Hi, next job: a large CNC gear hobbing machine, with the blank lying flat on a table that turns about an upright axis. It's for gearbox repair shops and mill builders who now wait months for big gears. They cut spur and helical gears up to 1.8 m across, module 10, 200 mm face, with helix angles to 40 degrees of either hand. Blank and fixture together weigh up to 7 t and come in from above by crane. The teeth may sit anywhere from 350 to 850 mm above the table. Tall work has to be steadied from the top, with the centre point anywhere from 450 to 800 mm up.

They keep their own tooling: hobs up to 200 mm diameter by 240 long with a 60 mm keyed bore, BT50 spindle tapers, Morse 5 centres, and clamping gear for 28 mm T-slots. I want at least 15 kW at the hob from 200 r/min up, speeds to 450 r/min, at least 180 mm of hob shift so that the hob wears evenly, and rapid moves of 2.2 m/min on the column and head. Cutting oil and chips must stay inside, and nothing may run while a guard door is open.

The whole installation has to stand in a bay of 8 by 6.5 m under a 4.3 m limit, weigh no more than 22 t without work and oil, and draw no more than 60 kW at 380 V, 50 Hz. It'll be bolted to a foundation. We'd build twelve a year. We're a heavy machine-tool shop: we can bend sheet up to 4 m long, and there'll be no dedicated tooling for a dozen machines.

**Design reasoning**

**What the largest gear asks for**

I start with the 1,800 mm blank. A module 10 tooth is 22.5 mm deep, so with a 200 mm hob the axes end up 900 + 100 - 22.5 = 977.5 mm apart. I give the centre distance a range of 300 to 1,100 mm. The hob's lead angle is atan(10/175) = 3.3 degrees, so a 40 degree helix needs up to 43.3 degrees of swivel. I take 45 each way.

Six motions follow: infeed X, vertical feed Z, head swivel A, hob shift Y, hob B and table C. An electronic gearbox ties B to C.

Either the table or the column can make the infeed. A moving table would drag up to 7 t of changing load, its oil supply and the upper steady along with it. Column and head are a constant load of about 6 t by estimate, so the column moves. One ribbed iron bed carries column, table and workstay, and stands on 14 levelling wedges.

I choose box ways over rolling guides, for their damping in an interrupted cut. The bed's ways are hardened C45, 180 mm wide, and run against glued PTFE liners. Spread over two liners, each 1,346 by 176 mm, 6 t gives 0.12 N/mm². The X and Z servos drive 63 x 10 ball screws through 10:1 gearboxes. The force is 8 N m x 10 x 0.95 x 0.9 x 2π/0.01 m = 43 kN, and 3,000 r/min gives 3 m/min, which I limit to 2.6. On Z, an 80/36 cylinder at 40 bar lifts 16 kN of a head that I estimate at 24 kN. The screw and the motor's brake hold the rest.

**Getting power to a hob that swivels and shifts**

A direct motor on the hob axis would have to give over 700 N m (15 kW at 200 r/min) right beside the blank, where there is no room for its diameter. I put an 18.5 kW, 235 N m motor behind the head instead, on a quill in the swivel trunnion, so that it turns with the head. A mitre pair, a sliding spline and a 20:90 spur pair take the drive to the spindle: 235 x 4.5 x 0.94 = 994 N m.

At the hob's pitch radius of 87.5 mm that is 11.4 kN. A 60 mm arbor held at one end, loaded 150 mm from its shoulder, would bend by about 0.1 mm. An outboard support with a 90 mm bronze bush therefore carries the other end. A flywheel on the spindle evens out the tooth impacts.

A self-locking worm sets the swivel, and four spring clamps of 40 kN hold it. With friction of 0.1 at 290 mm radius they hold 4.6 kN m. The drive's peak force, 17 kN acting 200 mm off the axis, asks for 3.4; the head's own imbalance stays on the worm.

**A table that doesn't rattle**

A slewing bearing would pass its rolling errors on to the teeth. I float the table on eight oil pockets with about 117,000 mm² between them. Work of 7 t and about 1.6 t of turning parts need 84 kN / 117,000 mm² = 0.72 N/mm², or 7 bar of the 20 bar supplied. The centre can add 28 kN, the weight of its slide and arm included, and the cut 17, which makes 11 bar. A cone bush centres the table.

The index wheel is CuSn12, 120 teeth of module 8. One worm drives it. A second, geared to the first through mitres, is pushed against the opposite flank by oil: 4,418 mm² at 5 bar gives 2.2 kN. A single worm would let the cut throw the table across its backlash.

**Loading and steadying the work**

A support column behind the table carries a hydraulic slide with a Morse 5 centre, 390 to 890 mm above the table. A fixed arm would block the crane, so the arm swings back 180 degrees about an upright pin. The guards are open above the table.

**Chips, oil and people**

Three nozzles feed the cut from a 150 l/min pump. Sloping chutes wash the chips into two troughs, where augers bring them to a magnetic conveyor across the bed. A welded pan with upstands closes the work end from below. Between cuts the operator reaches the hob from a platform 1 m high. Its rail, 0.73 m above the deck, must rise to 1.1 m, with a knee rail and a toe board, and the stair's handrail from 0.7 to 0.9 m. Guard locks on the work door and the three end doors hold until the drives stand still. A safety relay drops the line contactor if the chain opens.

**Making twelve a year**

Twelve sets don't justify permanent patterns, so the large GJL-300 castings use foam ones. They are rough machined, stress relieved and finished, most of them on the portal mill, which asks for flat pads and bores that can be reached from outside. The index wheel's teeth are milled on five axes, which saves a special cutter. The worms are nitrided 31CrMoV9, and the hob drive's gears are case-hardened 20MnCr5.

Guards are 2 mm sheet on 40 mm tube. The rim under them is 6.9 m long and our brake takes 4 m, so each side is spliced from 3.6 and 3.3 m. Motors, ball screws, rolling bearings, lifting and clamping cylinders, conveyor, pumps and electrics are bought.

**Order of assembly**

1. Level the bed; fit its ways and the X drive.
2. Build the table unit on the bench, screwing the worms in along the wheel's throat, and lower it in.
3. Set the column on its ways.
4. Build the head on its slide and offer it to the column, then add the Z screw, cap and Z drive.
5. Fit the hob, fixture, support column and workstay.
6. Add floor, pans, tanks, guards, cabinet and platform.

Table housing, support column and stops are aligned first and dowelled afterwards.

**Check against the brief**

- *1.8 m, module 10, 200 mm face:* met, with 1,100 mm of centre distance against 977.5. Loading is tight: the workstay's hinge lug stands 920 mm from the table axis, so a full-size blank comes down past it with 20 mm to spare. A hand guiding 7 t can be crushed there: the support column must move back, and with it the roof's edge, which clears the blank by only 60 mm. How far is to be worked out, and the arm loses stiffness.
- *40 degree helix, either hand:* missed low down. Where the gear case swings downward, I estimate 35 degrees of swivel at the foot of a gear on the 600 mm fixture, and less at full shift. With the hob 350 mm up it is under 15 degrees that way and under 30 the other. The full 45 both ways needs the hob about 780 mm up. The control must limit the angle by height and shift. At 350 mm, anything beyond 350 / sin 43.3° = 510 mm from the swivel axis dips below the table top, and the gear case reaches 740, or 840 at full shift. A question to the buyer, then: how steep are the gears that must sit low?
- *7 t:* met at 11 bar pocket pressure, centre and cut included; off-centre loads are to be tested.
- *Heights:* met on spur gears, hob 280 to 980 mm with 63 mm of run-in, centre 390 to 890 mm. With a 240 mm hob at full shift, the largest 40 degree gear takes about 185 mm of run-in, and above 850 only 130 is left: the head must travel 55 mm further, or the hob enter radially, which is to be worked out.
- *Customer tooling:* met, with a 60 mm keyed arbor for hobs of 200 by 240, BT50 spindle, Morse 5 socket and 28 mm T-slots.
- *Hob drive:* met, 17.4 kW from 167 r/min, up to 500 r/min. The table reaches 12.5 r/min, so gears under 40 teeth need a slower hob.
- *Shift:* 200 mm, met on spur gears with a 200 mm hob. At full shift the gear case and the spindle's nose cap pass the largest blank by only about 1 mm. At 15 degrees of swivel, or with a smaller hob, the case would touch, so there the shift must be cut short. A longer arbor must set the hob further from case and nose cap, and the slide's stroke must move outward by as much, to keep the hob on the swivel axis; how far has to be worked out, and it costs stiffness and low-down swivel.
- *Rapids:* met, 2.6 m/min.
- *Space:* met, 6.97 by 5.55 m and 3.89 m high with the doors shut. With the 770 mm doors at both ends open it takes about 8.5 m, and the bay has 8: they must be split, or the buyer asked for room.
- *Mass:* met by estimate. I carry 18 t; adding up the pieces gives nearer 19.3. To be weighed.
- *Supply:* met, about 50 kW: 34.8 kW of servo motors at some 90% efficiency, and 11.3 for the rest.
- *Oil and chips inside:* not yet met, and to be tested. The open roof can let mist out, and about 340 l of oil goes round in little over two minutes, which is short for fine chips to settle. The opening needs a cover that rolls back for the crane, is locked like the doors, and closes round the column and its hoses, which stand through it and travel 800 mm. It also needs a mist extractor, still to be sized.
- *Door safety:* provided for on drives and pumps; to be tested on the first machine. Conveyor, augers and oil cooler can still run: the safety relay must drop their contactors too.
- *Shop limits:* met; the longest bent piece is 3.6 m.

One more point is open: the damping worm's 2.2 kN at 480 mm radius holds about 1 kN m. A harder kick can still lift the flanks across their 0.2 mm of backlash. On the largest 40 degree gear the hob's full force gives 11.4 kN x sin 43.3° x 0.9 m = 7 kN m, twice the table drive's rating. The piston's force must rise and the cut be limited; how far is to be worked out. The hydraulic unit gives 70 bar; the valves that reduce it to 40 bar for the head's cylinder and 5 bar for the damping worm still have to be added.

**Low rail, tight loading, open roof**

These changes aren't in the model that follows yet. All of them hold up its release, and so does the buyer's answer, on which the arbor's length depends.

design.py (build123d, millimetres) builds the pieces and their assembly, and ends with product, the parts list, where each made piece names the folder of its shop programs. Its other words: bodies: what moves as one, the first standing still; joins: how the copies of a body hold; joints: a tree, each at 0 in the pose drawn; stops: copies that meet at the end of a range; couples: gears, screws, belts and cables; springs: their two ends; cables: drawn only; order: each copy with the way it comes from, and how far; show: about six seconds of the product at work; stands: false if it is held, hung or bolted down; mounted: what a wall, door or bench holds; yearly: how many are made in a year; spec: the ratings, loads, sizes and flows of such a product; drives: what moves each axis; tools: tool points with their payload; tolerances: datums, sizes and fits that matter, by piece. Part 1 of 12:

FILE: design.py
"""Large vertical six-axis CNC gear hobbing machine for gears to 1800 mm.

The origin lies on the floor under the table axis; the column stands at -x, the operator at -y.
Column, hob head and cabinet each have a datum of their own (COLUMN, HEAD, CABINET), about which
their castings and panels are built. Turned pieces are built along their own z axis.
A pair of numbers is a span, from and to.
"""

from functools import cache
from math import acos, atan, atan2, cos, degrees, hypot, pi, radians, sin, sqrt, tan
from typing import NamedTuple

from build123d import *


SIDES = (-1, 1)
PLAY = 0.05  # running clearance of ways and journals
BUSH_PLAY = 0.08  # of the head's plain bearings, once their bushes are pressed in
PLUG_GRIP = 0.04  # interference of plugs and caps that are driven in
CORD, GLAND = 4, (5, 3.25)  # O-rings, and width and depth of their grooves
PORT_D, PORT_DEPTH, PASSAGE_D, PLUG_D, FITTING_HEIGHT = 10, 12, 5, 20, 24  # oil ports M10 x 1, plugs M20 x 1.5
DOWEL_D, EYE_D, BAR_EDGE = 16, 20, 2
DOWEL_SLOT = (22, DOWEL_D + PLAY)  # a piece that is set down on two dowels takes the second in a slot
COARSE_M6 = 7  # clearance hole ISO 273, coarse, where screws lie a metre apart
CLIP_D, CLIP_EYE = 14, (16, 9.5)  # cable clips: the cable, and its place beside and above the screw

# Work, hob and travels
CENTRE_DISTANCE, CENTRE_RANGE = 560, (300, 1100)
TABLE_TOP = 1200
HOB_HEIGHT, HOB_RANGE = 600, (280, 980)  # above the table
STAY_HEIGHT, STAY_RANGE = 865, (390, 890)  # centre point above the table
SHIFT, SWIVEL = 100, 45  # each way
HOB_MODULE, HOB_D, HOB_LENGTH, ARBOR_D = 10, 200, 240, 60
HOB_PITCH_D = HOB_D - 2.5 * HOB_MODULE
# The fixture is the tallest that the workstay takes; lower down, the control limits the swivel by the hob's height
WORK_TEETH, WORK_FACE, FIXTURE_HEIGHT = 80, 200, 600
X_TRAVEL = (CENTRE_DISTANCE - CENTRE_RANGE[1], CENTRE_DISTANCE - CENTRE_RANGE[0])
Z_TRAVEL = tuple(h - HOB_HEIGHT for h in HOB_RANGE)
STAY_TRAVEL = tuple(h - STAY_HEIGHT for h in STAY_RANGE)
HOB_Z = TABLE_TOP + HOB_HEIGHT

# Bed
WALL, RIB = 22, 18
BED_SOLE, BED_FLANGE, BED_LEDGE = 110, 40, 65
BED_REAR, BED_MIDDLE, BED_TAIL = (-3100, -800), (-800, 760), (760, 1500)
REAR_HALF, MIDDLE_HALF, TAIL_HALF = 510, 720, 425
BED_HIGH, BED_LOW = 1000, 520
BED_WAY_X, BED_WAY_Y, BED_WAY_TOP = (-3080, -820), (380, 560), 1080
BED_DECK, BED_END_WALL, GUTTER_Y = 45, 40, (315, 365)
DRIP_LIP, BED_GAP, BED_SEAL = [(0, 0), (36, 0), (36, -39), (18, -39), (12, -32), (0, -32)], 4, 6
ACCESS_HALF, ACCESS_Z = 220, (165, 455)
TROUGH_HALF, X_SCREW_Z, X_TAIL_BEARING = 160, 880, -1980
X_STOP_Y, X_SWITCH_Y, X_SCALE_Y, SCALE_HEIGHT = 250, -225, -280, 45
LIFTING_X, LIFTING_Z = (-2840, -1040, 940), 330
BRACKET_HEIGHT, BRACKET_Z, STOP_SIZE, STOP_LUG = 110, (-8, 28), (90, 90, 50), (-725, -625)
LANTERN_FLOOR, LANTERN_HEIGHT, LANTERN_PILOT = 30, 180, 90
LEADING_LENGTH, LEADING_Z = 300, (-60, 48)
APRON_SHEET, WAY_PLUG = 3, 8
BAND_HALF, BAND_SHEET, BAND_BAR, BAND_BAR_X, BAND_ROLL_D, BAND_BRACKET = 570, 0.3, (20, 12), 32, 56, 3
TRAILING_LENGTH, TRAILING_LAP, TRAILING_DEPTH, TRAILING_SHEET, TRAILING_ARM = 900, 50, 100, 3, 500

# Table
TABLE_R, TABLE_BORE, TABLE_SLOTS, SLOT_START, TABLE_PILOT = 650, 120, 8, 150, 240
T_SLOT = [(-14, 0), (-14, -28), (-23, -28), (-23, -48), (23, -48), (23, -28), (14, -28), (14, 0)]  # T-slot 28
RING_WAY_Z, RING_WAY_R, DRUM_R, PAN_Z, DRUM_PORT_Z = 1080, (500, 610), 600, 830, 930
OIL_GUTTER_R, OIL_GUTTER_Z, OIL_LIP_R, OIL_LIP_Z, RETURN_GROOVE = 624, RING_WAY_Z - 20, 634, RING_WAY_Z - 3, 20
POCKETS, POCKET_R, POCKET_LENGTH, POCKET_DEPTH, FEED_R, FEED_Z = 8, (526, 576), 300, 3, 568, 1005
HOUSING_HALF, HOUSING_FLANGE, SUMP_Z, OIL_LEVEL, WHEEL_ROOM = 725, BED_LOW + 35, BED_LOW + 23, 670, 1000
INDEX_MODULE, INDEX_TEETH, WORM_Q, WORM_Z, WORM_FACE = 8, 120, 12, 700, 190
WHEEL_BORE, WHEEL_FACE, WHEEL_THROAT = 800, 70, 6
INDEX_BACKLASH = 0.2  # all of it is ground into the worms
WORM_X = INDEX_MODULE * (INDEX_TEETH + WORM_Q) / 2
WORM_HELIX = degrees(atan(1 / WORM_Q))
WORM_BOX_X, WORM_BOX_Y, WORM_SEAT, CROSS_Y, CHAMBER_Y = WORM_X + 100, (-430, 430), 220, -540, -660
BUSH_D, BUSH_LENGTH, CAP_BORES = 130, 60, (160, 135)
WORM_NECK, WORM_SEAL, TABLE_LANTERN_HEIGHT, TABLE_MOTOR_PILOT = WORM_BOX_Y[1] + 15, WORM_SEAT + 83, 145, 114.3
PISTON_D, PISTON_ROD, PISTON_Z, PRELOAD_D, PRELOAD_ROOM, PRELOAD_Z = 125, 100, (39, 63), 190, (33, 69), (85, 108)
PRELOAD_FLOOR, PISTON_FLOAT = 96, 0.5  # the piston floats each way by more than the backlash
CHAMBER_MOUTH, CHAMBER_PLATE, GASKET, GASKET_SQUEEZE = (590, 98), 8, 2, 0.4
ENCODER_Z, TABLE_NUT_Z, THRUST_RING, JOURNAL_D, JOURNAL_SEAL_Z = 570, 670, 5, 190, (677, 692)
TABLE_FLOAT = 0.25  # over the hold-down ring with the table dry: the bare table rises 0.06 on its oil, and the stack strays 0.06
CONE_Z, CONE_R, CONE_SEAT, CONE_FLANGE, CONE_SHIM, CONE_PLAY = (700, 900), (105, 120), 280, 24, 4, 0.015
CONE_CLOSURE, BUSH_CLOSURE, BUSH_FILM = 0.04, 0.03, 0.03  # what the press fits take off the bores; the worm bushes' oil film
MITRE_MODULE, MITRE_TEETH, MITRE_HUB = 5, 20, (36, 90)
MITRE_CONE, MITRE_TOE = MITRE_MODULE * MITRE_TEETH / sqrt(2), 0.7
SHAFT_SPACER, END_WASHER, END_GAP = 20, 6, 0.5  # a shaft ends END_GAP short of the hub that its washer clamps
CROSS_SEAT = WORM_X - MITRE_HUB[1] - SHAFT_SPACER - 18
ARBOR_THREAD, ARBOR_PITCH, ARBOR_PILOT, WORK_BORE, CENTRE_DEPTH = 80, 4, (90, 20), 120, 16
ARBOR_FLATS, WORK_NUT_FLATS, WORK_NUT_Z = 110, 115, (24, 64)

# Column, from the face of its ways and the top of the bed ways
WAY_FACE = -570  # from the hob axis
COLUMN_X, COLUMN_HALF, COLUMN_TOP = (-1150, -110), 460, 2220
FOOT_BACK, FOOT_HALF, FOOT, FOOT_KEEP_Y = -1350, 630, 50, 600
GIB, GIB_TAPER, GIB_TAKE_UP, GIB_SCREW_PITCH = 8, 1 / 100, 20, 18  # all four taper gibs
COLUMN_WAY_Y, CAP_Z, CAP_BACK, CAP_WALL_Y = (340, 500), 1930, -300, 400
RECESS_HALF, RECESS_BACK = 325, -290
X_BRACKET = (-1340, -1220)
LINER, LINER_MARGIN, GIB_HEAD, WELL_BACK, WELL_HALF, CORE_HOLE_Y = 2, 2, 15, -1050, 180, 310
MOTOR_HATCH, MOTOR_HATCH_Z, FAN_CUTOUT, FAN_DEPTH = 320, 720, 223, 90
VALVE_BOX_X, VALVE_BOX_Z, VALVE_BOX_DEPTH = (-1140, -470), (70, 1550), 140
ARCH_TUBE, ARCH_POST_X, ARCH_Y, ARCH_FOOT, ARCH_Z = 100, -555, -545, 1820, 2750
ARCH_KNEE, ARCH_END, ARCH_MITRE, SPOUT_SLOPE, SPOUT_LENGTH, SPOUT_PORT = 130, 260, 22.5, 48, 680, 76

# Axial slide and hob head, from the point where the swivel axis meets the hob axis
SLIDE_FACE, SLIDE_Z, SLIDE_HALF, KEEP_Z = -400, (-350, 520), 560, (-250, 520)
SLIDE_WAY_Z, WIPER_REBATE = (SLIDE_Z[0] + 20, SLIDE_Z[1]), 45  # the lower wipers lie in a rebate, clear of the leading cover
KEEP_LINER_Y, KEEP_FEED = (-71, -35), (-70, -45)
Z_SCREW_AT, BALANCE_AT, LUG_Z = (-770, 135), (-690, -135), (400, 500)
MOTOR_FACE, QUILL_D, QUILL_FLANGE, QUILL_SEAT = -910, 112, (-515, -495), 470
SWIVEL_MODULE, SWIVEL_TEETH, SWIVEL_WHEEL_X, SWIVEL_SEAT = 5, 120, -485, 130
SWIVEL_WORM_Z = SWIVEL_MODULE * (SWIVEL_TEETH + WORM_Q) / 2
CLAMP_R, CLAMP_ANGLES, SWIVEL_FLANGE, TRUNNION_END = 290, (55, 125, 235, 305), -360, -460
CLAMP_D, CLAMP_HEIGHT, CLAMP_THREAD, TROUGH_PAD_Z = 120, 80, 35, 144
RAIL_X, RAIL_HALF, SWIVEL_Y = (-205, -165), 200, (-430, 560)
SHIFT_FACE, SHIFT_Y, SHIFT_SCREW_X, SHIFT_NUT_Y, SHIFT_BEARING_Y = -110, (-545, 500), -240, (200, 260), 420
SHIFT_HALF, SHIFT_LIP_Y, SHIFT_KEEP_Z, SUPPORT_GROOVE = 248, (-330, 390), 230, (28, 8)
SWIVEL_D, TRUNNION_D, TRUNNION_SEAT, SWIVEL_ROOM, DOG_R, PROBE_REACH, SWIVEL_BACKLASH = 680, 220, 240, 624, 220, 80, 0.25
SLEEVE_SEAT, SLEEVE_SEAL, SPLINE_HUB, SPLINE_Z, PINION_Z, BULL_Z, FLYWHEEL_WIDTH = 280, 340, (244, 344), (160, 450), (565, 643), (380, 440), 45
SPUR_MODULE, PINION_TEETH, BULL_TEETH = 4, 20, 90
INPUT_SEAT, SLEEVE_SEAL_D, SHAFT_NUT = MITRE_HUB[1] + 5, 45, (50, 75, 22)
PINION_X = -SPUR_MODULE * (PINION_TEETH + BULL_TEETH) / 2
GAUGE_Y, CASE_Y, COVER_Y, SUPPORT_Y, WINDOW_HOLE = -200, (-715, -545), -740, (175, 275), 104
CASE_OUTLINE = [(-310, -260, 50), (-40, -260, 120), (204, -117, 203), (204, 117, 203), (-40, 260, 120), (-310, 260, 50)]
CASE_ROOM = [(-280, -228, 40), (-50, -228, 100), (190, -126, 189), (190, 126, 189), (-50, 228, 100), (-280, 228, 40)]  # 6 clear of the bull gear
CASE_BEVEL, PINION_FLOAT = 18, 0.3
WINDOW_OUTLINE = [(-215, -255, 20), (-45, -160, 60), (110, -55, 80), (110, 55, 80), (-20, 140, 60), (-80, 255, 20), (-235, 20, 150)]
WINDOW_SIGHT = [(-197, -223, 10), (-55, -143, 50), (92, -45, 62), (92, 45, 62), (-34, 127, 70), (-82, 217, 10), (-216, 15, 130)]

# Support column and workstay
STAY_FACE, STAY_COLUMN_X, STAY_COLUMN_HALF, STAY_COLUMN_TOP = 1000, (1040, 1440), 280, 2670
STAY_WAY_Y, STAY_CYLINDER_X, STAY_FLOOR, STAY_HOSE_Z = (180, 320), 1140, 1200, 1330
STAY_TIP = TABLE_TOP + STAY_HEIGHT
ARM_Z = (120, 540)  # above the centre point
ARM_HALF, ARM_PLATE, ARM_LUG, ARM_EYE_X = 385, 50, 80, 620
ARM_ROOT, ARM_FLANGE, ARM_FLANGE_Y, ARM_NOSE_R = STAY_FACE - ARM_PLATE, 30, (-260, 200), 75
ARM_HINGE, ARM_PIN_D, ARM_KNUCKLE_R, ARM_KNUCKLE, ARM_SWING = (905, 320), 40, 40, 70, 180
STAY_FOOT, STAY_WAY_Z = 45, (1650, STAY_COLUMN_TOP)

# Guards
SHEET, RIM_SHEET, FRAME_TUBE = 2, 4, 40
GUARD_BEND, RIM_BEND, RIM_SPLICE, RIM_LEDGE = 8, 6, -1400, 200
GUARD_HALF, GUARD_FOOT, GUARD_CREASE, GUARD_TOP, GUARD_LEAN = 1400, 970, 2700, 3040, 80
COLUMN_GUARD_X, WORK_GUARD_X = (-4700, -1280), (260, 2200)
ROOF_LENGTH, CABLE_HOLE_D, CABLE_HOLE_X, CABLE_HOLE_Z, PAN_HOLE_X = 1240, 70, -2900, 2840, 1600
PAN_PIPE_AT, PAN_SHEET, SMALL_HOLE = (-680, -30), 3, 17
PAN_START, PAN_SPLICE, PAN_RIM, PAN_COLLAR, PAN_GAP = -1760, 1120, 100, 40, 2
CHUTE_RIDGE, CHUTE_SHOULDER, CHUTE_TROUGH, CHUTE_GAP, CHUTE_HOLE = 955, 870, (30, 80), 12, 18
AUGER_Y, AUGER_D, AUGER_PITCH, AUGER_TURNS, AUGER_SHAFT = 800, 80, 100, 24, 25
FLOOR_HALF, FLOOR_START, FLOOR_BEARER_X = 1220, -4420, -3745
BEARER_TUBE, BEARER_LENGTH, BEARER_Y, BEARER_LEGS = 60, 2 * (GUARD_HALF - RIM_LEDGE), 940, (200, 2200)
JOIST_LENGTH, JOIST_Y = 605, ((-BEARER_Y, -370, 0, 370, BEARER_Y), (-480, -160, 160, 480))  # behind and before the cross bearer
END_DOOR_Z, WIDE_DOOR_Y, NARROW_DOOR_Y = (1110, 2310), (-490, 280), (470, 950)
DOOR_DEPTH, DOOR_GAP, DOOR_LAP, DOOR_SWING, HINGE_OFFSET = 20, 3, 15, 120, 11
SHORT_CAM, LONG_CAM, BOLT_TRAVEL, SEAL_INSET = 105, 155, 15, (6, 14)
INTERLOCK_SIZE, INTERLOCK_OFFSET, INTERLOCK_Z, LAMP_LENGTH = (130, 52, 30), 12, END_DOOR_Z[1] - 25, 600
TONGUE_AT, STOP_STATION_Z, STOP_BOX_DEPTH = (45, -15), 1500, 62
WORK_DOOR_X, WORK_DOOR_Z, WORK_DOOR_INSET, WORK_DOOR_TRAVEL = (40, 1940), (1010, 2980), 70, 1340
TRACK_INSET, TRACK_SLOT, RUNNER_X, RECEIVER_Z, RECEIVER_PLATE = 100, 8, (200, 1780), (1800, 2600), 8
DOOR_WINDOW_X, DOOR_WINDOW_Z = (520, 1320), (1750, 2550)
CARRIER_D, CARRIER_BEND, CARRIER_Y, CARRIER_THREAD, CARRIER_COLLAR = 80, 250, -760, (90, 2), 45
TRAY_X, TRAY_HALF, TRAY_SIDE, TRAY_SHEET, TRAY_POST_X, TRAY_BRACKET = (-3500, -2900), 80, 60, 3, -3460, 5
OIL_HOSE = 40  # cutting oil: spiral hose of bore 32
# The hoses that climb the guard to the carrier: diameter, and place in their clamps
RISING_HOSES, HOSE_CLAMP_Z, HOSE_STANDOFF = {"way oil": (8, 0), "pressure": (16, 24), "return": (16, 52), "cutting oil": (OIL_HOSE, 86)}, (1400, 1850), 26
LEG_FOOT = 40
LEGS = [(1990, -1240), (1920, 430), (1920, 1030), (-4580, -1280), (-4580, 1280), (-2700, -1240), (-750, -1240), (-2700, 1240), (-750, 1240)]

# Platform and stair
DECK_X, DECK_Y, DECK_Z, DECK_PLATE, FASCIA = (-1600, 375), (-2420, -1410), 1000, 5, 140
STAIR_Y, STRINGER = (-2420, -1500), 6
RISER, GOING, TREADS, FIRST_NOSE = 215, 290, 4, 620
RAIL_D, RAIL_Z, RAIL_Y, POST_X, POST_PITCH = 30, 1715, -2400, -1580, 320
DECK_UNDER, RAIL_END_X, RAIL_END_Y = DECK_Z - DECK_PLATE, DECK_X[1] - 25, RAIL_Y + 480
TREAD_SHEET, POST_SETBACK, RAIL_WALL, RAIL_BEND, POST_HOLE = 4, 40, 3, 70, RAIL_D + 0.1
HANDRAIL_HEIGHT, BRACE_Z, BRACE_D, REAR_LEG_Y = 700, 115, 20, -1520
DESK_X, DESK_Y, DESK_DEPTH, DESK_SHEET = (-1660, -900), (-2450, -2050), 80, 3
STAIR_SLOPE, STAIR_POST_CUT = degrees(atan2(RISER, GOING)), HANDRAIL_HEIGHT - 10

# Cabinet, from the middle of its lower front edge
CABINET_HALF, CABINET_DEPTH, CABINET_HEIGHT, CABINET_STAND, CABINET_LIP = 560, 445, 1190, 1140, 28
CABINET_X, CABINET_FOOT, PLATE_Y, STAND_SHEET = -2800, 80, 420, 3
BAY_X, BAY_DEPTH, BAY_Z = (CABINET_HALF, 940), 440, (CABINET_FOOT + 4 - CABINET_STAND, 1300)
BAY_BEND, BAY_PORT_D, CONSOLE_PORT = 6, 135, (BAY_DEPTH / 2, 350)
CONSOLE_X, CONSOLE_HALF, CONSOLE_Z = (BAY_X[1], 1240), 215, (-135, 1140)
RISER_DUCT_HALF, RISER_DUCT_DEPTH = 205, 80
WIRE_DUCT, WIRE_DUCT_DEPTH, DUCT_SLOT, DUCT_X, DUCT_Z = 45, 60, 11, (-468, 26, 520), (80, 1100)
RAIL_ROWS, ROW_DUCT_Z, DRIVE_DUCT_Z = (185, 404, 635, 915), (290, 520, 750), 475
UPRIGHT_DUCT, LONG_DUCT, SHORT_DUCT = DUCT_Z[1] - DUCT_Z[0] - WIRE_DUCT - 4, DUCT_X[2] - DUCT_X[0] + WIRE_DUCT, DUCT_X[2] - DUCT_X[1] - WIRE_DUCT - 4

# Coolant tank and chip conveyor
TANK_X, TANK_Y, TANK_HEIGHT = (1300, 1900), (1950, 2650), 900
CONVEYOR_X, CONVEYOR_Z, CONVEYOR_MOUTH = 885, 600, (115, 870)  # it crosses the bed between table and support column
SETTLING_OFFSET, SETTLING_HEIGHT, OVERFLOW_Z = -630, 550, 450
TANK_SHEET, TANK_FLOOR, TANK_LID, OVERFLOW_D, OVERFLOW_WALL, OVERFLOW_LENGTH = 3, 4, 6, 88.9, 3.2, 60
HATCH_X, HATCH_Y, FLOAT_AT, DRAIN_D, DRAIN_Z = (-230, 110), (-280, -50), (190, 200), 40, 36
BAFFLE_Y, BAFFLE_LENGTH = -150, 500

# ---------------------------------------------------------------- features

CUT = Mode.SUBTRACT
UP = (Align.CENTER, Align.CENTER, Align.MIN)
DOWN = (Align.CENTER, Align.CENTER, Align.MAX)
WAYS = {"+z": (0, 0, 0), "-z": (180, 0, 0), "+x": (0, 90, 0), "-x": (0, -90, 0), "+y": (-90, 0, 0), "-y": (90, 0, 0)}
# thread: pitch, clearance hole, head, counterbore, socket (ISO 4762)
METRIC = {4: (0.7, 4.5, 7, 8, 3), 5: (0.8, 5.5, 8.5, 10, 4), 6: (1, 6.6, 10, 11, 5), 8: (1.25, 9, 13, 15, 6), 10: (1.5, 11, 16, 18, 8),
          12: (1.75, 13.5, 18, 20, 10), 16: (2, 17.5, 24, 26, 14), 20: (2.5, 22, 30, 33, 17), 24: (3, 26, 36, 40, 19)}
# shaft: key width, key height, depth in the shaft, depth in the hub (DIN 6885; 60: hob bore, DIN 138)
KEYS = {40: (12, 8, 5, 3.3), 60: (14, 9, 5.5, 4.2), 85: (22, 14, 9, 5.4)}
# bearing: bore, outside, width
BEARINGS = {6208: (40, 80, 18), 32010: (50, 80, 20), "NU310": (50, 110, 27), 7018: (90, 140, 24), 7312: (60, 130, 31)}
# seat: the groove's diameter and width, the ring's free edge and thickness (DIN 471, DIN 472)
CIRCLIPS = {40: (37.5, 1.85, 46, 1.75), 80: (83.5, 2.65, 70, 2.5)}


def on(way, x=0, y=0, z=0, turn=0):
    """A place whose own z axis points that way, turned about it."""
    return Pos(x, y, z) * Rot(*WAYS[way]) * Rot(0, 0, turn)


def both(half, about=0):
    return (about - half, about + half)


def mid(span):
    return (span[0] + span[1]) / 2


def long(span):
    return abs(span[1] - span[0])


def sided(side, span):
    return (side * span[0], side * span[1])


def inset(span, by):
    return (span[0] + by, span[1] - by)


def spaced(span, count):
    return [span[0] + k * (span[1] - span[0]) / (count - 1) for k in range(count)]


def bays(span, count, rib=RIB):
    """The rooms between evenly spaced ribs."""
    step = (long(span) + rib) / count
    return [(span[0] + k * step, span[0] + (k + 1) * step - rib) for k in range(count)]


def polar(r, angle):
    return (r * cos(radians(angle)), r * sin(radians(angle)))


def circle(d, count, start=0):
    return [polar(d / 2, start + k * 360 / count) for k in range(count)]


def grid(us, vs):
    return [(u, v) for u in us for v in vs]


def oblong(us, vs, r=0):
    return [(us[0], vs[0], r), (us[1], vs[0], r), (us[1], vs[1], r), (us[0], vs[1], r)]


def bevelled(us, vs, c):
    (u0, u1), (v0, v1) = us, vs
    return [(u0 + c, v0), (u1 - c, v0), (u1, v0 + c), (u1, v1 - c), (u1 - c, v1), (u0 + c, v1), (u0, v1 - c), (u0, v0 + c)]


def path(points, radii, closed=True):
    """Straight lines through the points, with an arc at each corner that has a radius."""
    points, stations = [Vector(p) for p in points], []
    for k, (p, r) in enumerate(zip(points, radii)):
        if not r:
            stations.append([p])
            continue
        a, b = (points[k - 1] - p).normalized(), (points[(k + 1) % len(points)] - p).normalized()
        half = acos(a.dot(b)) / 2
        stations.append([p + a * (r / tan(half)), p + (a + b).normalized() * (r / sin(half) - r), p + b * (r / tan(half))])
    edges = []
    for k, here in enumerate(stations):
        if len(here) == 3:
            edges.append(Edge.make_three_point_arc(*here))
        if closed or k < len(stations) - 1:
            edges.append(Edge.make_line(here[-1], stations[(k + 1) % len(stations)][0]))
    return Wire(edges)


def spot(axis, u, v, w):
    """The point at w along an axis; u and v are the other two of x, y, z, in that order."""
    return {"x": (w, u, v), "y": (u, w, v), "z": (u, v, w)}[axis]


def sketch(axis, outline, at=0):
    """A face square to an axis, from corners (u, v) or (u, v, radius)."""
    return Face(path([spot(axis, p[0], p[1], at) for p in outline], [p[2] if len(p) > 2 else 0 for p in outline]))


def prism(axis, outline, span, mode=Mode.ADD):
    extrude(sketch(axis, outline, min(span)), long(span), dir=spot(axis, 0, 0, 1), mode=mode)


def pockets(axis, outlines, span):
    extrude([sketch(axis, o, min(span)) for o in outlines], long(span), dir=spot(axis, 0, 0, 1), mode=CUT)


def block(xs, ys, zs, mode=Mode.ADD):
    with Locations((mid(xs), mid(ys), mid(zs))):
        Box(long(xs), long(ys), long(zs), mode=mode)


def boss(axis, d, span, *centres, mode=Mode.ADD):
    with Locations(*[on("+" + axis, *spot(axis, u, v, mid(span))) for u, v in centres or [(0, 0)]]):
        Cylinder(d / 2, long(span), mode=mode)


def bore(axis, d, span, *centres):
    boss(axis, d, span, *centres, mode=CUT)


def turned(profile, mode=Mode.ADD):
    """A profile of (radius, z) revolved about z."""
    revolve(sketch("y", profile), Axis.Z, mode=mode)


def stepped(start, *steps, hole=0, lead=1):
    """A shaft along z from start, in steps of (diameter, up to z), chamfered at both ends."""
    profile, z = [], start
    for d, end in steps:
        profile += [(d / 2, z), (d / 2, end)]
        z = end
    (r0, _), (r1, _) = profile[0], profile[-1]
    turned([(hole / 2, start), (r0 - lead, start), (r0, start + lead), *profile[1:-1], (r1, z - lead), (r1 - lead, z), (hole / 2, z)])


def hexagon(flats, span, mode=Mode.ADD):
    prism("z", circle(flats / cos(radians(30)), 6), span, mode)


def keyseat(d, span):
    width, _, depth, _ = KEYS[d]
    prism("x", oblong(both(width / 2), span, width / 2 - 0.1), (d / 2 - depth, d / 2 + 1), CUT)


def keyed_bore(d, span):
    width, _, _, depth = KEYS[d]
    bore("z", d, span)
    block((0, d / 2 + depth), both(width / 2), span, CUT)


def folded(line, t=SHEET, r=0):
    """The section of a sheet bent along a line of corners; the metal lies to its left, the inner radius is r, or else t."""
    points, r = [Vector(*p) for p in line], r or t
    normals = [Vector(a.Y - b.Y, b.X - a.X).normalized() for a, b in zip(points, points[1:])]
    right, left = [], []
    for p, a, b in zip(points, [normals[0], *normals], [*normals, normals[-1]]):
        q, turn = p + (a + b) * (t / (1 + a.dot(b))), a.cross(b).Z
        radii = (0, 0) if abs(turn) < 1e-9 else (r + t, r) if turn > 0 else (r, r + t)
        right.append((p.X, p.Y, radii[0]))
        left.append((q.X, q.Y, radii[1]))
    return right + left[::-1]


def mitred(line, half, t, r):
    """A folded sheet along x with its ends cut square to the metal: the flats' inner edges lie on mitres of 45 degrees, and the bends stop short of them."""
    section = folded(line, t, r)
    outer, inner = (path([(0, y, z) for y, z, _ in side], [radius for *_, radius in side], closed=False) for side in (section[:len(line)], section[:len(line) - 1:-1]))
    for back, face in zip(outer.edges(), inner.edges()):
        a, b = face @ 0, face @ 1
        if face.geom_type == GeomType.LINE:
            extrude(Face(Wire.make_polygon([p + (s * (half - p.Y), 0, 0) for s, p in ((-1, a), (1, a), (1, b), (-1, b))])), t, dir=(back @ 0 - a).normalized())
        else:
            extrude(Face(Wire([face, Edge.make_line(b, back @ 1), back, Edge.make_line(back @ 0, a)])), half - max(a.Y, b.Y), dir=(1, 0, 0), both=True)


def tray(xs, zs, depth, t=SHEET, r=0):
    """A panel in the plane y = 0 with four flanges folded toward +y."""
    corner = (r or t) + t
    prism("z", folded([(xs[0], depth), (xs[0], 0), (xs[1], 0), (xs[1], depth)], t, r), inset(zs, corner))
    prism("x", folded([(depth, zs[1]), (0, zs[1]), (0, zs[0]), (depth, zs[0])], t, r), inset(xs, corner))


def box_tube(size, span, wall=3):
    prism("z", oblong(both(size / 2), both(size / 2), 2 * wall), span)
    prism("z", oblong(both(size / 2 - wall), both(size / 2 - wall), wall), span, CUT)


def mitre_cut(z, angle, keep):
    split(bisect_by=Plane((0, 0, z), z_dir=(sin(radians(angle)), 0, cos(radians(angle)))), keep=keep)


def bent_tube(points, radius, d, wall):
    line = path(points, [0, *[radius] * (len(points) - 2), 0], closed=False)
    start = Plane(points[0], z_dir=Vector(points[1]) - Vector(points[0]))
    sweep(Face(Wire.make_circle(d / 2, start), [Wire.make_circle(d / 2 - wall, start)]), line)


def flank(module, teeth, backlash, helix=0, heights=(-0.6, 0, 0.5, 1)):
    """Radius and half angle of a 20 degree involute tooth from root to tip; a helical one is shifted onto the spur gear's pitch circle."""
    pitch, slope = module * teeth / 2, tan(radians(20)) / cos(radians(helix))
    reference = pitch / cos(radians(helix))
    base = reference * cos(atan(slope))

    def involute(r):
        angle = acos(min(base / r, 1))
        return tan(angle) - angle

    half = pi / (2 * teeth) + ((pitch - reference) * slope - backlash / 2) / reference + involute(reference)
    return [(r, degrees(half - involute(r))) for r in (pitch + f * module for f in (-1.08 if helix else -1.25, *heights))]


def toothed(module, teeth, span, backlash=0.2, helix=0, phase=0):
    """A gear about z, with a tooth gap toward +x in its middle plane; a worm wheel's roots are rounded."""
    twist = degrees(long(span) * tan(radians(helix)) / (module * teeth / 2))
    side, edges = flank(module, teeth, backlash, helix), []
    rows = [[[Vector(*polar(r, phase - twist / 2 + (k + 0.5) * 360 / teeth + s * a), span[0]) for r, a in side] for s in SIDES] for k in range(teeth)]
    for k, (rising, falling) in enumerate(rows):
        root = [Edge.make_line(falling[0], rows[(k + 1) % teeth][0][0])]
        if helix:
            inward = Vector(polar(-module, phase - twist / 2 + (k + 1) * 360 / teeth))
            a, b = ([root[0] @ (0.5 + s * t) + inward * sag for t, sag in ((0.5, 0), (0.41, 0.105), (0.24, 0.17))] for s in SIDES)
            root = [Edge.make_three_point_arc(*a), Edge.make_line(a[-1], b[-1]), Edge.make_three_point_arc(*b[::-1])]
        edges += [Edge.make_spline(rising), Edge.make_line(rising[-1], falling[-1]), Edge.make_spline(falling[::-1]), *root]
    rim = Wire(edges)
    if helix:
        add(Solid.make_loft([rim, Pos(0, 0, long(span)) * Rot(0, 0, twist) * rim], ruled=True))
    else:
        extrude(Face(rim), long(span), dir=(0, 0, 1))


def throat_tip(module, teeth, z, face, throat):
    """The tip radius of a throated wheel, z from its middle plane."""
    return module * (teeth / 2 + 1) + throat * (2 * z / face) ** 2


def throated(module, teeth, face, throat):
    """A worm wheel about z with a tooth gap toward +x; its flanks are the envelope of the worm, which they touch along lines."""
    pitch, worm = module * teeth / 2, module * WORM_Q / 2

    def flank_angle(r, z, side):
        def reach(angle):
            u, v = polar(r, angle)
            depth = pitch + worm - u
            thread = pi * module / 4 - (hypot(depth, z) - worm) * tan(radians(20)) + side * module / 2 * atan2(z, depth)
            return angle + degrees((thread - v) / pitch)

        return side * max(map(reach, spaced(both(12), 241)))

    rims = []
    for z in spaced(both(face / 2), 5):
        root, foot = (pitch + worm - sqrt((worm + f * module) ** 2 - z ** 2) for f in (1.3, 1.02))
        gap = [[(r, flank_angle(r, z, s)) for r in spaced((foot, throat_tip(module, teeth, z, face, throat)), 4)] for s in SIDES]
        rows = [[[Vector(*polar(r, a + k * 360 / teeth), z) for r, a in side] for side in gap] for k in range(teeth)]
        edges = []
        for k, (falling, rising) in enumerate(rows):
            bottom = Vector(*polar(root, mid([side[0][1] for side in gap]) + k * 360 / teeth), z)
            edges += [Edge.make_spline(falling[::-1], parameters=[0, 1, 2, 3]), Edge.make_three_point_arc(falling[0], bottom, rising[0]),
                      Edge.make_spline(rising, parameters=[0, 1, 2, 3]), Edge.make_line(rising[-1], rows[(k + 1) % teeth][0][-1])]
        rims.append(Wire(edges))
    add(Solid.make_loft(rims))


def worm_thread(module, pitch_d, length, backlash=0.3, addendum=1.0):
    """Cuts a right-hand single-start thread about z; the groove faces +x at z = 0."""
    lead, pitch = pi * module, pitch_d / 2
    root, top = pitch - 1.25 * module, pitch + addendum * module + 1
    half = [lead / 4 + backlash / 2 + (r - pitch) * tan(radians(20)) for r in (root, top)]
    section = sketch("y", [(root, -half[0]), (top, -half[1]), (top, half[1]), (root, half[0])])
    groove = Solid.sweep(section, Wire([Edge.make_helix(lead, lead, pitch)]), is_frenet=True)
    turns = int(length / 2 / lead) + 2
    for k in range(-turns, turns):
        add(Pos(0, 0, (k + 1 / 8) * lead) * Rot(0, 0, 45) * groove, mode=CUT, clean=False)


def on_cone(height, scale, across=0):
    """A point that high over a mitre gear's pitch cone, at that share of the way from apex to heel."""
    return Vector((MITRE_CONE + height) / sqrt(2), across, (MITRE_CONE - height) / sqrt(2)) * scale


def mitre_cone():
    tip = on_cone(MITRE_MODULE, 1)
    rim = [tip * (MITRE_HUB[0] / tip.Z), tip, on_cone(-2.4 * MITRE_MODULE, 1)]
    turned([(0, MITRE_HUB[0]), *[(p.X, p.Z) for p in rim], (0, rim[-1].Z)])


def mitre_teeth():
    """The toothed cone of a mitre gear about z, with its apex at the origin and a gap toward +x."""
    mitre_cone()
    virtual = MITRE_TEETH * sqrt(2)
    side = [polar(r, 180 / virtual - a) for r, a in flank(MITRE_MODULE, virtual, 0.25)]
    wires = []
    for scale in (MITRE_TOE - 0.02, 1.02):
        a, b = ([on_cone(u - MITRE_CONE, scale, s * v) for u, v in side] for s in SIDES)
        over = [on_cone(1.4 * MITRE_MODULE, scale, s * side[-1][1]) for s in SIDES]
        wires.append(Wire([Edge.make_spline(a), *Wire.make_polygon([a[-1], *over, b[-1]], close=False).edges(), Edge.make_spline(b[::-1]), Edge.make_line(b[0], a[0])]))
    with PolarLocations(0, MITRE_TEETH):
        add(Solid.make_loft(wires, ruled=True), mode=CUT)


class Screws(NamedTuple):
    """A pattern of socket screws: thread, length, what they pass before the thread, and the depth of their counterbores."""
    d: int
    length: int
    grip: float
    places: list
    sunk: float = 0

    @property
    def wall(self):
        return self.grip + self.sunk


def pattern(way, face, points, about=(0, 0)):
    """Places for screws whose heads look that way and bear on the plane at face."""
    return [on(way, *spot(way[1], about[0] + u, about[1] + v, face)) for u, v in points]


def within(frames, screws):
    return [frame * p for frame in frames for p in screws.places]


def spread(screws, frames):
    """The same pattern on each of these frames."""
    return screws._replace(places=within(frames, screws))


def drill(screws, frame=Location()):
    """Clearance holes in the piece that stands at frame."""
    with Locations(*within([frame.inverse()], screws)):
        Cylinder(METRIC[screws.d][1] / 2, screws.grip, align=DOWN, mode=CUT)
        if screws.sunk:
            Cylinder(METRIC[screws.d][3] / 2, screws.sunk, align=UP, mode=CUT)


def tap_depth(screws):
    return screws.length - screws.grip + 3 * METRIC[screws.d][0]


def tap(screws, frame=Location()):
    """Tapped holes in the piece that stands at frame."""
    with Locations(*[p * Pos(0, 0, -screws.grip) for p in within([frame.inverse()], screws)]):
        Cylinder(screws.d / 2, tap_depth(screws), align=DOWN, mode=CUT)


class Holes(NamedTuple):
    """A pattern of holes, each along -z of its place; with a pitch they are tapped."""
    d: float
    depth: float
    places: list
    pitch: float = 0


def sink(*patterns, frame=Location()):
    for holes in patterns:
        with Locations(*within([frame.inverse()], holes)):
            Cylinder(holes.d / 2, holes.depth, align=DOWN, mode=CUT)


def slot_mouth(first, second):
    """The joint face at the second of two dowels, with x along the line between them."""
    return Plane(second.position, x_dir=second.position - first.position, z_dir=second.z_axis.direction)


def dowel_slot(mouth, depth):
    with BuildSketch(mouth, mode=Mode.PRIVATE) as slot:
        SlotOverall(*DOWEL_SLOT)
    extrude(slot.sketch, depth, mode=CUT)


def ports(places, depth):
    """Oil ports M10 x 1, and the passages behind them."""
    return Holes(PORT_D, PORT_DEPTH, places, 1), Holes(PASSAGE_D, depth, places)


def eyes(face, points):
    """Threads for eye bolts."""
    return Holes(EYE_D, 38, pattern("+z", face, points), METRIC[EYE_D][0])


class Gib(NamedTuple):
    """A taper gib: its place at the wide mouth of its seat, where y = 0 is the way's flank and z points out; the seat's length and span; the gib's width and head."""
    place: Location
    length: float
    span: tuple
    width: float
    head: float

    def back(self, z):
        return GIB + (self.length + z) * GIB_TAPER

    @property
    def screws(self):
        return Screws(10, 50, GIB_TAKE_UP + GIB_HEAD, [self.place * Pos(-GIB_SCREW_PITCH / 2, self.head - 14, GIB_TAKE_UP + GIB_HEAD)])

    @property
    def jack(self):
        return Holes(10, GIB_HEAD, [self.screws.places[0] * Pos(GIB_SCREW_PITCH, 0, 0)], METRIC[10][0])

    @property
    def jack_screw(self):
        return self.jack.places[0] * Pos(0, 0, self.screws.length - self.screws.grip)


def gib_seat(gib):
    """Cuts the taper into the lip behind a gib."""
    wedge = sketch("x", [(GIB, -gib.length), (gib.back(0), 0), (GIB, 0)], gib.span[0])
    add(gib.place * Solid.extrude(wedge, (long(gib.span), 0, 0)), mode=CUT)


def probe_holes(places, wall):
    """Threads M12 x 1 for proximity switches; a thick wall is drilled clear first."""
    clear = max(wall - 30, 0)
    return *[Holes(13, clear, places)] * bool(clear), Holes(12, wall - clear, [p * Pos(0, 0, -clear) for p in places], 1)


class Dowels(NamedTuple):
    """Dowel pins, driven through one piece into the next; their places lie on the joint face."""
    length: int
    through: float
    into: float
    places: list

    @property
    def upper(self):
        return Holes(DOWEL_D, self.through, [p * Pos(0, 0, self.through) for p in self.places])

    @property
    def blind(self):
        """The holes in a piece that is set down on the pins."""
        return Holes(DOWEL_D, self.through, [p * on("-z") for p in self.places])

    @property
    def lower(self):
        return Holes(DOWEL_D, self.into + 4, self.places)

    @property
    def pins(self):
        return [p * Pos(0, 0, -self.into) for p in self.places]


def gland(d, z):
    """The corners of an O-ring's groove on a spigot or piston, toward +z."""
    (z0, z1), r, floor = both(GLAND[0] / 2, z), (d - PLAY) / 2, d / 2 - GLAND[1]
    return [(r, z0), (floor, z0), (floor, z1), (r, z1)]


def turn(outline, angle):
    """An outline turned about its origin."""
    c, s = polar(1, angle)
    return [(u * c - v * s, u * s + v * c, *rest) for u, v, *rest in outline]


def point(place, x=0, y=0, z=0):
    return [round(v, 3) for v in (place * Pos(x, y, z)).position]


def thread(d, pitch, span, male=False, place=Location()):
    return {"male": male, "d": d, "pitch": pitch, "from": point(place, z=span[0]), "to": point(place, z=span[1])}


def tapped(screws, frame=Location()):
    return [thread(screws.d, METRIC[screws.d][0], (-screws.grip, -screws.length), place=p) for p in within([frame.inverse()], screws)]


# ---------------------------------------------------------------- datums and screw patterns

COLUMN = Pos(WAY_FACE - CENTRE_DISTANCE, 0, BED_WAY_TOP)
HEAD = Pos(-CENTRE_DISTANCE, 0, HOB_Z)
CABINET = Pos(CABINET_X, -GUARD_HALF - CABINET_DEPTH - 5, CABINET_STAND)
TABLE = Pos(0, 0, TABLE_TOP)
WORK = TABLE * Pos(0, 0, FIXTURE_HEIGHT)
ARM = Pos(0, 0, STAY_TIP)

# Bed and feed drives
ANCHOR_POINTS = [(x, s * (half + BED_LEDGE / 2)) for s in SIDES for half, xs in ((REAR_HALF, spaced(inset(BED_REAR, 200), 4)), (MIDDLE_HALF, (-400, 400)), (TAIL_HALF, (1260,))) for x in xs]
WEDGES = [Pos(x, y, 0) * Rot(0, 0, 0 if y > 0 else 180) for x, y in ANCHOR_POINTS]
ANCHOR_SCREWS = Screws(24, 80, BED_FLANGE - 2, pattern("+z", BED_SOLE + BED_FLANGE - 2, ANCHOR_POINTS), 2)
BED_WAYS = [Pos(mid(BED_WAY_X), s * mid(BED_WAY_Y), BED_HIGH) for s in SIDES]
BED_WAY_SCREWS = Screws(20, 80, 50, pattern("+z", BED_HIGH + 50, grid(spaced(inset(BED_WAY_X, 80), 8), both(mid(BED_WAY_Y)))), 30)
WAY_DOWELS = Dowels(50, 24, 30, pattern("+z", BED_HIGH, grid(inset(BED_WAY_X, 230), both(mid(BED_WAY_Y)))))
BED_WAY_SLOT = slot_mouth(*within([BED_WAYS[0].inverse()], WAY_DOWELS)[::2])
WAY_EYES = eyes(0, [])._replace(places=[on(way, x, 0, (BED_WAY_TOP - BED_HIGH) / 2) for way, x in zip(("-x", "+x"), both(long(BED_WAY_X) / 2))])
X_DRIVE = on("-x", BED_REAR[0] - LANTERN_FLOOR, 0, X_SCREW_Z)
Z_DRIVE = COLUMN * Pos(Z_SCREW_AT[0] - WAY_FACE, Z_SCREW_AT[1], COLUMN_TOP + LANTERN_FLOOR)
LANTERN_SCREWS = Screws(12, 50, LANTERN_FLOOR, pattern("+z", 0, circle(220, 4, 45)))
THRUST_SCREWS = Screws(8, 50, 34, pattern("+z", 34, circle(94, 6)))
GEARBOX_SCREWS = Screws(10, 35, 14, pattern("+z", 14, circle(165, 4, 45)))
NUT_SCREWS = Screws(10, 35, 18, pattern("+z", 18, circle(108, 6)))
ON_LANTERN, FEED_COUPLING_AT = Pos(0, 0, LANTERN_HEIGHT), Pos(0, 0, 68)
X_NUT = COLUMN * on("-x", X_BRACKET[0], 0, X_SCREW_Z - BED_WAY_TOP)
Z_NUT = HEAD * Pos(*Z_SCREW_AT, LUG_Z[1])
BRACKETS = [on("+x", X_TAIL_BEARING, 0, X_SCREW_Z), on("+x", CROSS_SEAT, CROSS_Y, WORM_Z, 90), on("-x", -CROSS_SEAT, CROSS_Y, WORM_Z, 90)]
BRACKET_SCREWS = Screws(12, 40, 22, pattern("-x", BRACKET_HEIGHT - 22, grid(both(75), [12])))
STOP_SCREWS = Screws(16, 50, 28, pattern("+z", 28, circle(70, 2, 45)), STOP_SIZE[2] - 28)
STOP_DOWELS = Dowels(70, STOP_SIZE[2], 20, pattern("+z", 0, circle(70, 2, -45)))
FOOT_SWEEP = (FOOT_BACK + X_TRAVEL[0], X_TRAVEL[1])
X_STOPS = [COLUMN * Pos(x + travel, X_STOP_Y, BED_HIGH - BED_WAY_TOP) for x, travel in zip(inset(STOP_LUG, -STOP_SIZE[0] / 2), X_TRAVEL)]
Z_STOPS = [HEAD * on("+y", WAY_FACE - 160, COLUMN_HALF, z + travel, 90) for z, travel in zip(inset(KEEP_Z, -STOP_SIZE[0] / 2), Z_TRAVEL)]
APRON_X = (-1900, BED_REAR[1])
APRON_SCREWS = Screws(8, 16, APRON_SHEET, pattern("+z", BED_HIGH + APRON_SHEET, grid(spaced(inset(APRON_X, 100), 3), both(TROUGH_HALF + 20))))
WAY_COVER = Pos(BED_WAY_X[1], 0, BED_WAY_TOP)
WAY_ENDS = [WAY_COVER * Pos(0, y, 0) for y in both(mid(BED_WAY_Y))]
# The band's bar lies close before the column's foot, and so stays behind the roller over the whole stroke
BAND_BAR_AT = COLUMN * Pos(BAND_BAR_X, 0, LEADING_Z[1] - SHEET)
BAND_ROLL = (BAND_ROLL_D / 2 + 7, LEADING_Z[1] - SHEET - BAND_BAR[1] - BAND_ROLL_D / 2)
BAND_ENDS = [BAND_BAR_AT * Pos(BAND_BAR[0] / 2, 0, -BAND_BAR[1]), WAY_COVER * Pos(BAND_ROLL[0], 0, BAND_ROLL[1] + BAND_ROLL_D / 2)]
BAND_BAR_SCREWS = Screws(6, 12, SHEET, pattern("+z", SHEET, grid([0], spaced(both(BAND_HALF - 30), 4))))
WAY_COVER_SCREWS = Screws(6, 12, BAND_BRACKET, pattern("+x", BAND_BRACKET, grid(both(60), [-45])))
X_SWITCHES = [COLUMN * Pos(x, X_SWITCH_Y, BED_HIGH - BED_WAY_TOP) for x in inset(FOOT_SWEEP, -10)]
LIMIT_SCREWS = Screws(5, 20, 8, pattern("+z", 8, grid(both(28), [0])))
READ_HEAD = COLUMN * Pos(FOOT_BACK + 120, X_SCALE_Y, 0)
READ_HEAD_SCREWS = Screws(6, 60, FOOT, pattern("+z", FOOT, grid(both(30), [0])))
X_SCALE, SCALE_LENGTH = READ_HEAD * Pos(mid(X_TRAVEL), 0, BED_HIGH - BED_WAY_TOP), long(X_TRAVEL) + 160
SCALE_SCREWS = Screws(6, 20, 10, pattern("+z", 10, grid(both(SCALE_LENGTH / 2 - 10), [0])))
LEADING_SCREWS = Screws(6, 12, SHEET, [p for s, way in zip(SIDES, ("-y", "+y")) for p in pattern(way, s * (FOOT_HALF + SHEET), grid((-32, -14), [FOOT / 2]))])
TRAILING_SCREWS = Screws(8, 16, TRAILING_SHEET, pattern("+z", FOOT + TRAILING_SHEET, grid([FOOT_BACK + TRAILING_LAP - 15], spaced(both(570), 4))))
SENSOR_BOX = on("-x", BED_REAR[0], -330, 680)
SENSOR_BOX_SCREWS = Screws(5, 20, 12, pattern("+z", 12, grid(both(70), [0])), 10)
CLIP_SCREWS = Screws(6, 12, SHEET, pattern("+z", SHEET, [(0, 0)]))
BED_CLIPS = [on("+y", x, MIDDLE_HALF, LIFTING_Z + CLIP_EYE[0], 90) for x in (-600, -200, 200)]
TROUGH_DRAIN = Holes(PLUG_D, BED_END_WALL, [on("-x", BED_REAR[0], 120, X_SCREW_Z - BRACKET_HEIGHT + 6)], 1.5)

# Table unit
HOUSING_SCREWS = Screws(24, 80, HOUSING_FLANGE - BED_LOW - 2, pattern("+z", HOUSING_FLANGE - 2, [*grid(both(680), (-380, 0, 380)), *grid(both(200), [640])]), 2)
HOUSING_DOWELS = Dowels(70, HOUSING_FLANGE - BED_LOW, 35, pattern("+z", BED_LOW, [(680, -470), (-680, 300)]))
HOUSING_EYES = eyes(HOUSING_FLANGE, grid(both(680), (-560, 140)))._replace(depth=HOUSING_FLANGE - BED_LOW)
WORMS = [on("+y", WORM_X, 0, WORM_Z), on("+y", -WORM_X, 0, WORM_Z, 180)]
WORM_MITRES = [w * Pos(0, 0, CROSS_Y) for w in WORMS]
CROSS = on("+x", 0, CROSS_Y, WORM_Z, 180 - 180 / MITRE_TEETH)
CROSS_MITRES = [CROSS * Pos(0, 0, -WORM_X), CROSS * on("-z", z=WORM_X)]
WORM_CAPS = [w * Pos(0, 0, WORM_BOX_Y[1]) for w in WORMS]
INDEX_BEARINGS = [WORMS[0] * Pos(0, 0, WORM_SEAT + k * BEARINGS[7312][2]) for k in range(2)]
WORM_NUT_AT = INDEX_BEARINGS[1] * Pos(0, 0, BEARINGS[7312][2])
PISTON_BEARING = WORMS[1] * Pos(0, 0, WORM_NECK)

SHAFT_SPACERS = [*[m * Pos(0, 0, MITRE_HUB[1]) for m in WORM_MITRES], *[at * Pos(0, 0, 18) for at in (BRACKETS[2], BRACKETS[1], PISTON_BEARING)]]
SHAFT_ENDS = [*[m * on("-z", z=MITRE_HUB[0]) for m in WORM_MITRES + CROSS_MITRES], SHAFT_SPACERS[-1] * Pos(0, 0, SHAFT_SPACER)]
END_SCREWS = Screws(12, 25, END_WASHER, pattern("+z", END_WASHER, [(0, 0)]))
BUSH_Y = (WORM_SEAT + 1, WORM_SEAT + 1 + BUSH_LENGTH)
BUSHES = [WORMS[k] * Pos(0, 0, s * mid(BUSH_Y)) for k, s in ((0, -1), (1, -1), (1, 1))]
BUSH_PORTS = ports([b * on("+x", WORM_BOX_X - WORM_X) for b in BUSHES], WORM_BOX_X - WORM_X - BUSH_D / 2 + 1)
WORM_CAP_SCREWS = Screws(12, 40, 20, pattern("+z", 20, circle(190, 4, 45)))
BEARING_CAP = on("-z", z=WORM_SEAT - WORM_BOX_Y[1] - 4)
BEARING_CAP_SCREWS = Screws(6, 20, 4, pattern("+z", 4, circle(144, 8, 22.5)), 6)
PRELOAD_SCREWS = Screws(12, 130, PRELOAD_Z[1], pattern("+z", PRELOAD_Z[1], circle(166, 4, 45)))
PRELOAD_PORTS = ports([on("+x", PRELOAD_D / 2, 0, z) for z in inset(PRELOAD_ROOM, 3)], (PRELOAD_D - PISTON_D) / 2 + 1)
LANTERN_GLAND, CYLINDER_GLAND, COVER_GLAND, ROD_GLANDS = -20, -8, 77, (22, 80)
TABLE_MOTOR = WORM_CAPS[0] * Pos(0, 0, TABLE_LANTERN_HEIGHT)
TABLE_COUPLING = WORMS[0] * on("+z", z=WORM_NECK + 1, turn=-90)
TABLE_MOTOR_SCREWS = Screws(12, 40, 18, pattern("+z", 18, circle(200, 4, 45)))
CHAMBER_COVER = on("-y", 0, CHAMBER_Y - GASKET + GASKET_SQUEEZE, WORM_Z)
CHAMBER_OUTLINE = oblong(both(WORM_BOX_X - 2), both(126), 10)
CHAMBER_POINTS = [*grid(spaced(both(608), 7), both(112)), *grid(both(608), [0])]
CHAMBER_SCREWS = Screws(8, 25, CHAMBER_PLATE + GASKET - GASKET_SQUEEZE, [CHAMBER_COVER * p for p in pattern("+z", CHAMBER_PLATE, CHAMBER_POINTS)])
SIGHT_GLASS, FILLER, OVERFLOW = pattern("+z", CHAMBER_PLATE, [(250, OIL_LEVEL - WORM_Z), (100, 55), (-250, OIL_LEVEL - WORM_Z + 7)])
COVER_PORTS = Holes(33, CHAMBER_PLATE, [SIGHT_GLASS], 1.5), Holes(PLUG_D, CHAMBER_PLATE, [FILLER, OVERFLOW], 1.5)
SUMP_DRAIN = Holes(PLUG_D, WALL, [on("-y", 500, CHAMBER_Y, SUMP_Z + 12)], 1.5)
POCKET_ANGLES = [(k + 0.5) * 360 / POCKETS for k in range(POCKETS)]
OIL_POCKETS = [turn(oblong(POCKET_R, both(POCKET_LENGTH / 2), 20), a) for a in POCKET_ANGLES]
RETURN_GROOVES = [turn(oblong((RING_WAY_R[0] - 20, OIL_GUTTER_R - 2), both(RETURN_GROOVE / 2), 6), k * 360 / POCKETS) for k in range(POCKETS)]
POCKET_PORTS = ports([Rot(0, 0, a) * on("+x", DRUM_R, 0, FEED_Z) for a in POCKET_ANGLES], DRUM_R - FEED_R)
POCKET_FEEDS = Holes(8, RING_WAY_Z - POCKET_DEPTH - FEED_Z + 4, pattern("+z", RING_WAY_Z - POCKET_DEPTH, [polar(FEED_R, a) for a in POCKET_ANGLES]))
DRUM_PORT = ports([on("+y", 0, DRUM_R, DRUM_PORT_Z)], WALL + 1)
CONE_PORT = ports([on("+y", 0, CONE_SEAT / 2 + 25, long(CONE_Z) - CONE_FLANGE / 2)], 46)
CONE_SCREWS = Screws(8, 50, CONE_FLANGE + CONE_SHIM, pattern("+z", CONE_Z[1], circle(CONE_SEAT + 26, 4, 45)))
CONE_JACKS = Holes(10, CONE_FLANGE, pattern("+z", long(CONE_Z), circle(CONE_SEAT + 26, 2)), METRIC[10][0])
TABLE_OILER = on("-x", -WORM_BOX_X, -100, WORM_Z + 20)
OIL_UNIONS = [Pos(0, 0, CONE_Z[0]) * CONE_PORT[0].places[0], *DRUM_PORT[0].places, *BUSH_PORTS[0].places, *within(WORM_CAPS[1:], PRELOAD_PORTS[0])]
TABLE_OILER_SCREWS = Screws(6, 40, 30, pattern("+z", 30, grid(both(55), [0])), 5)
HUB_SCREWS = Screws(20, 80, 40, pattern("-z", RING_WAY_Z - 40, circle(560, TABLE_SLOTS, 180 / TABLE_SLOTS)))
HUB_DOWELS = Dowels(70, HUB_SCREWS.grip, 30, pattern("-z", RING_WAY_Z, circle(560, 2)))
WHEEL_SCREWS = Screws(16, 80, WHEEL_FACE - 18, pattern("-z", WORM_Z - WHEEL_FACE / 2 + 18, circle(850, 12)), 18)
WHEEL_DOWELS = Dowels(70, WHEEL_FACE, 30, pattern("-z", WORM_Z + WHEEL_FACE / 2, circle(850, 2, 15)))
ENCODER_SCREWS = Screws(6, 60, 50, pattern("-z", ENCODER_Z, circle(276, 4)))
TABLE_NUT, TABLE_NUT_LOCK = (180, 230, 27), 20
TABLE_NUT_HOLES = Holes(10, TABLE_NUT_LOCK, pattern("+z", TABLE_NUT[2], circle(mid(TABLE_NUT), 3, 45)), METRIC[10][0])  # axial, so that a key reaches them from below
WORM_NUT, SPINDLE_NUT, NUT_LOCK = (60, 80, 14), (80, 105, 15), (6, 10)
FIXTURE_SCREWS = Screws(24, 80, 40, [Rot(0, 0, 90 * k) * Pos(350, 0, 40) for k in range(4)])
FIXTURE_EYES = eyes(FIXTURE_SCREWS.grip, circle(720, 2, 45))._replace(depth=FIXTURE_SCREWS.grip)

# Column
COLUMN_WAYS = [Pos(0, s * mid(COLUMN_WAY_Y), FOOT) for s in SIDES]
COLUMN_WAY_SCREWS = Screws(20, 80, 50, pattern("+x", -60, grid(both(mid(COLUMN_WAY_Y)), spaced((130, CAP_Z - 80), 7))), 60)
COLUMN_WAY_DOWELS = Dowels(50, 24, 30, pattern("+x", COLUMN_X[1], grid(both(mid(COLUMN_WAY_Y)), (270, CAP_Z - 220))))
COLUMN_WAY_SLOT = slot_mouth(*within([COLUMN_WAYS[0].inverse()], COLUMN_WAY_DOWELS)[:2])
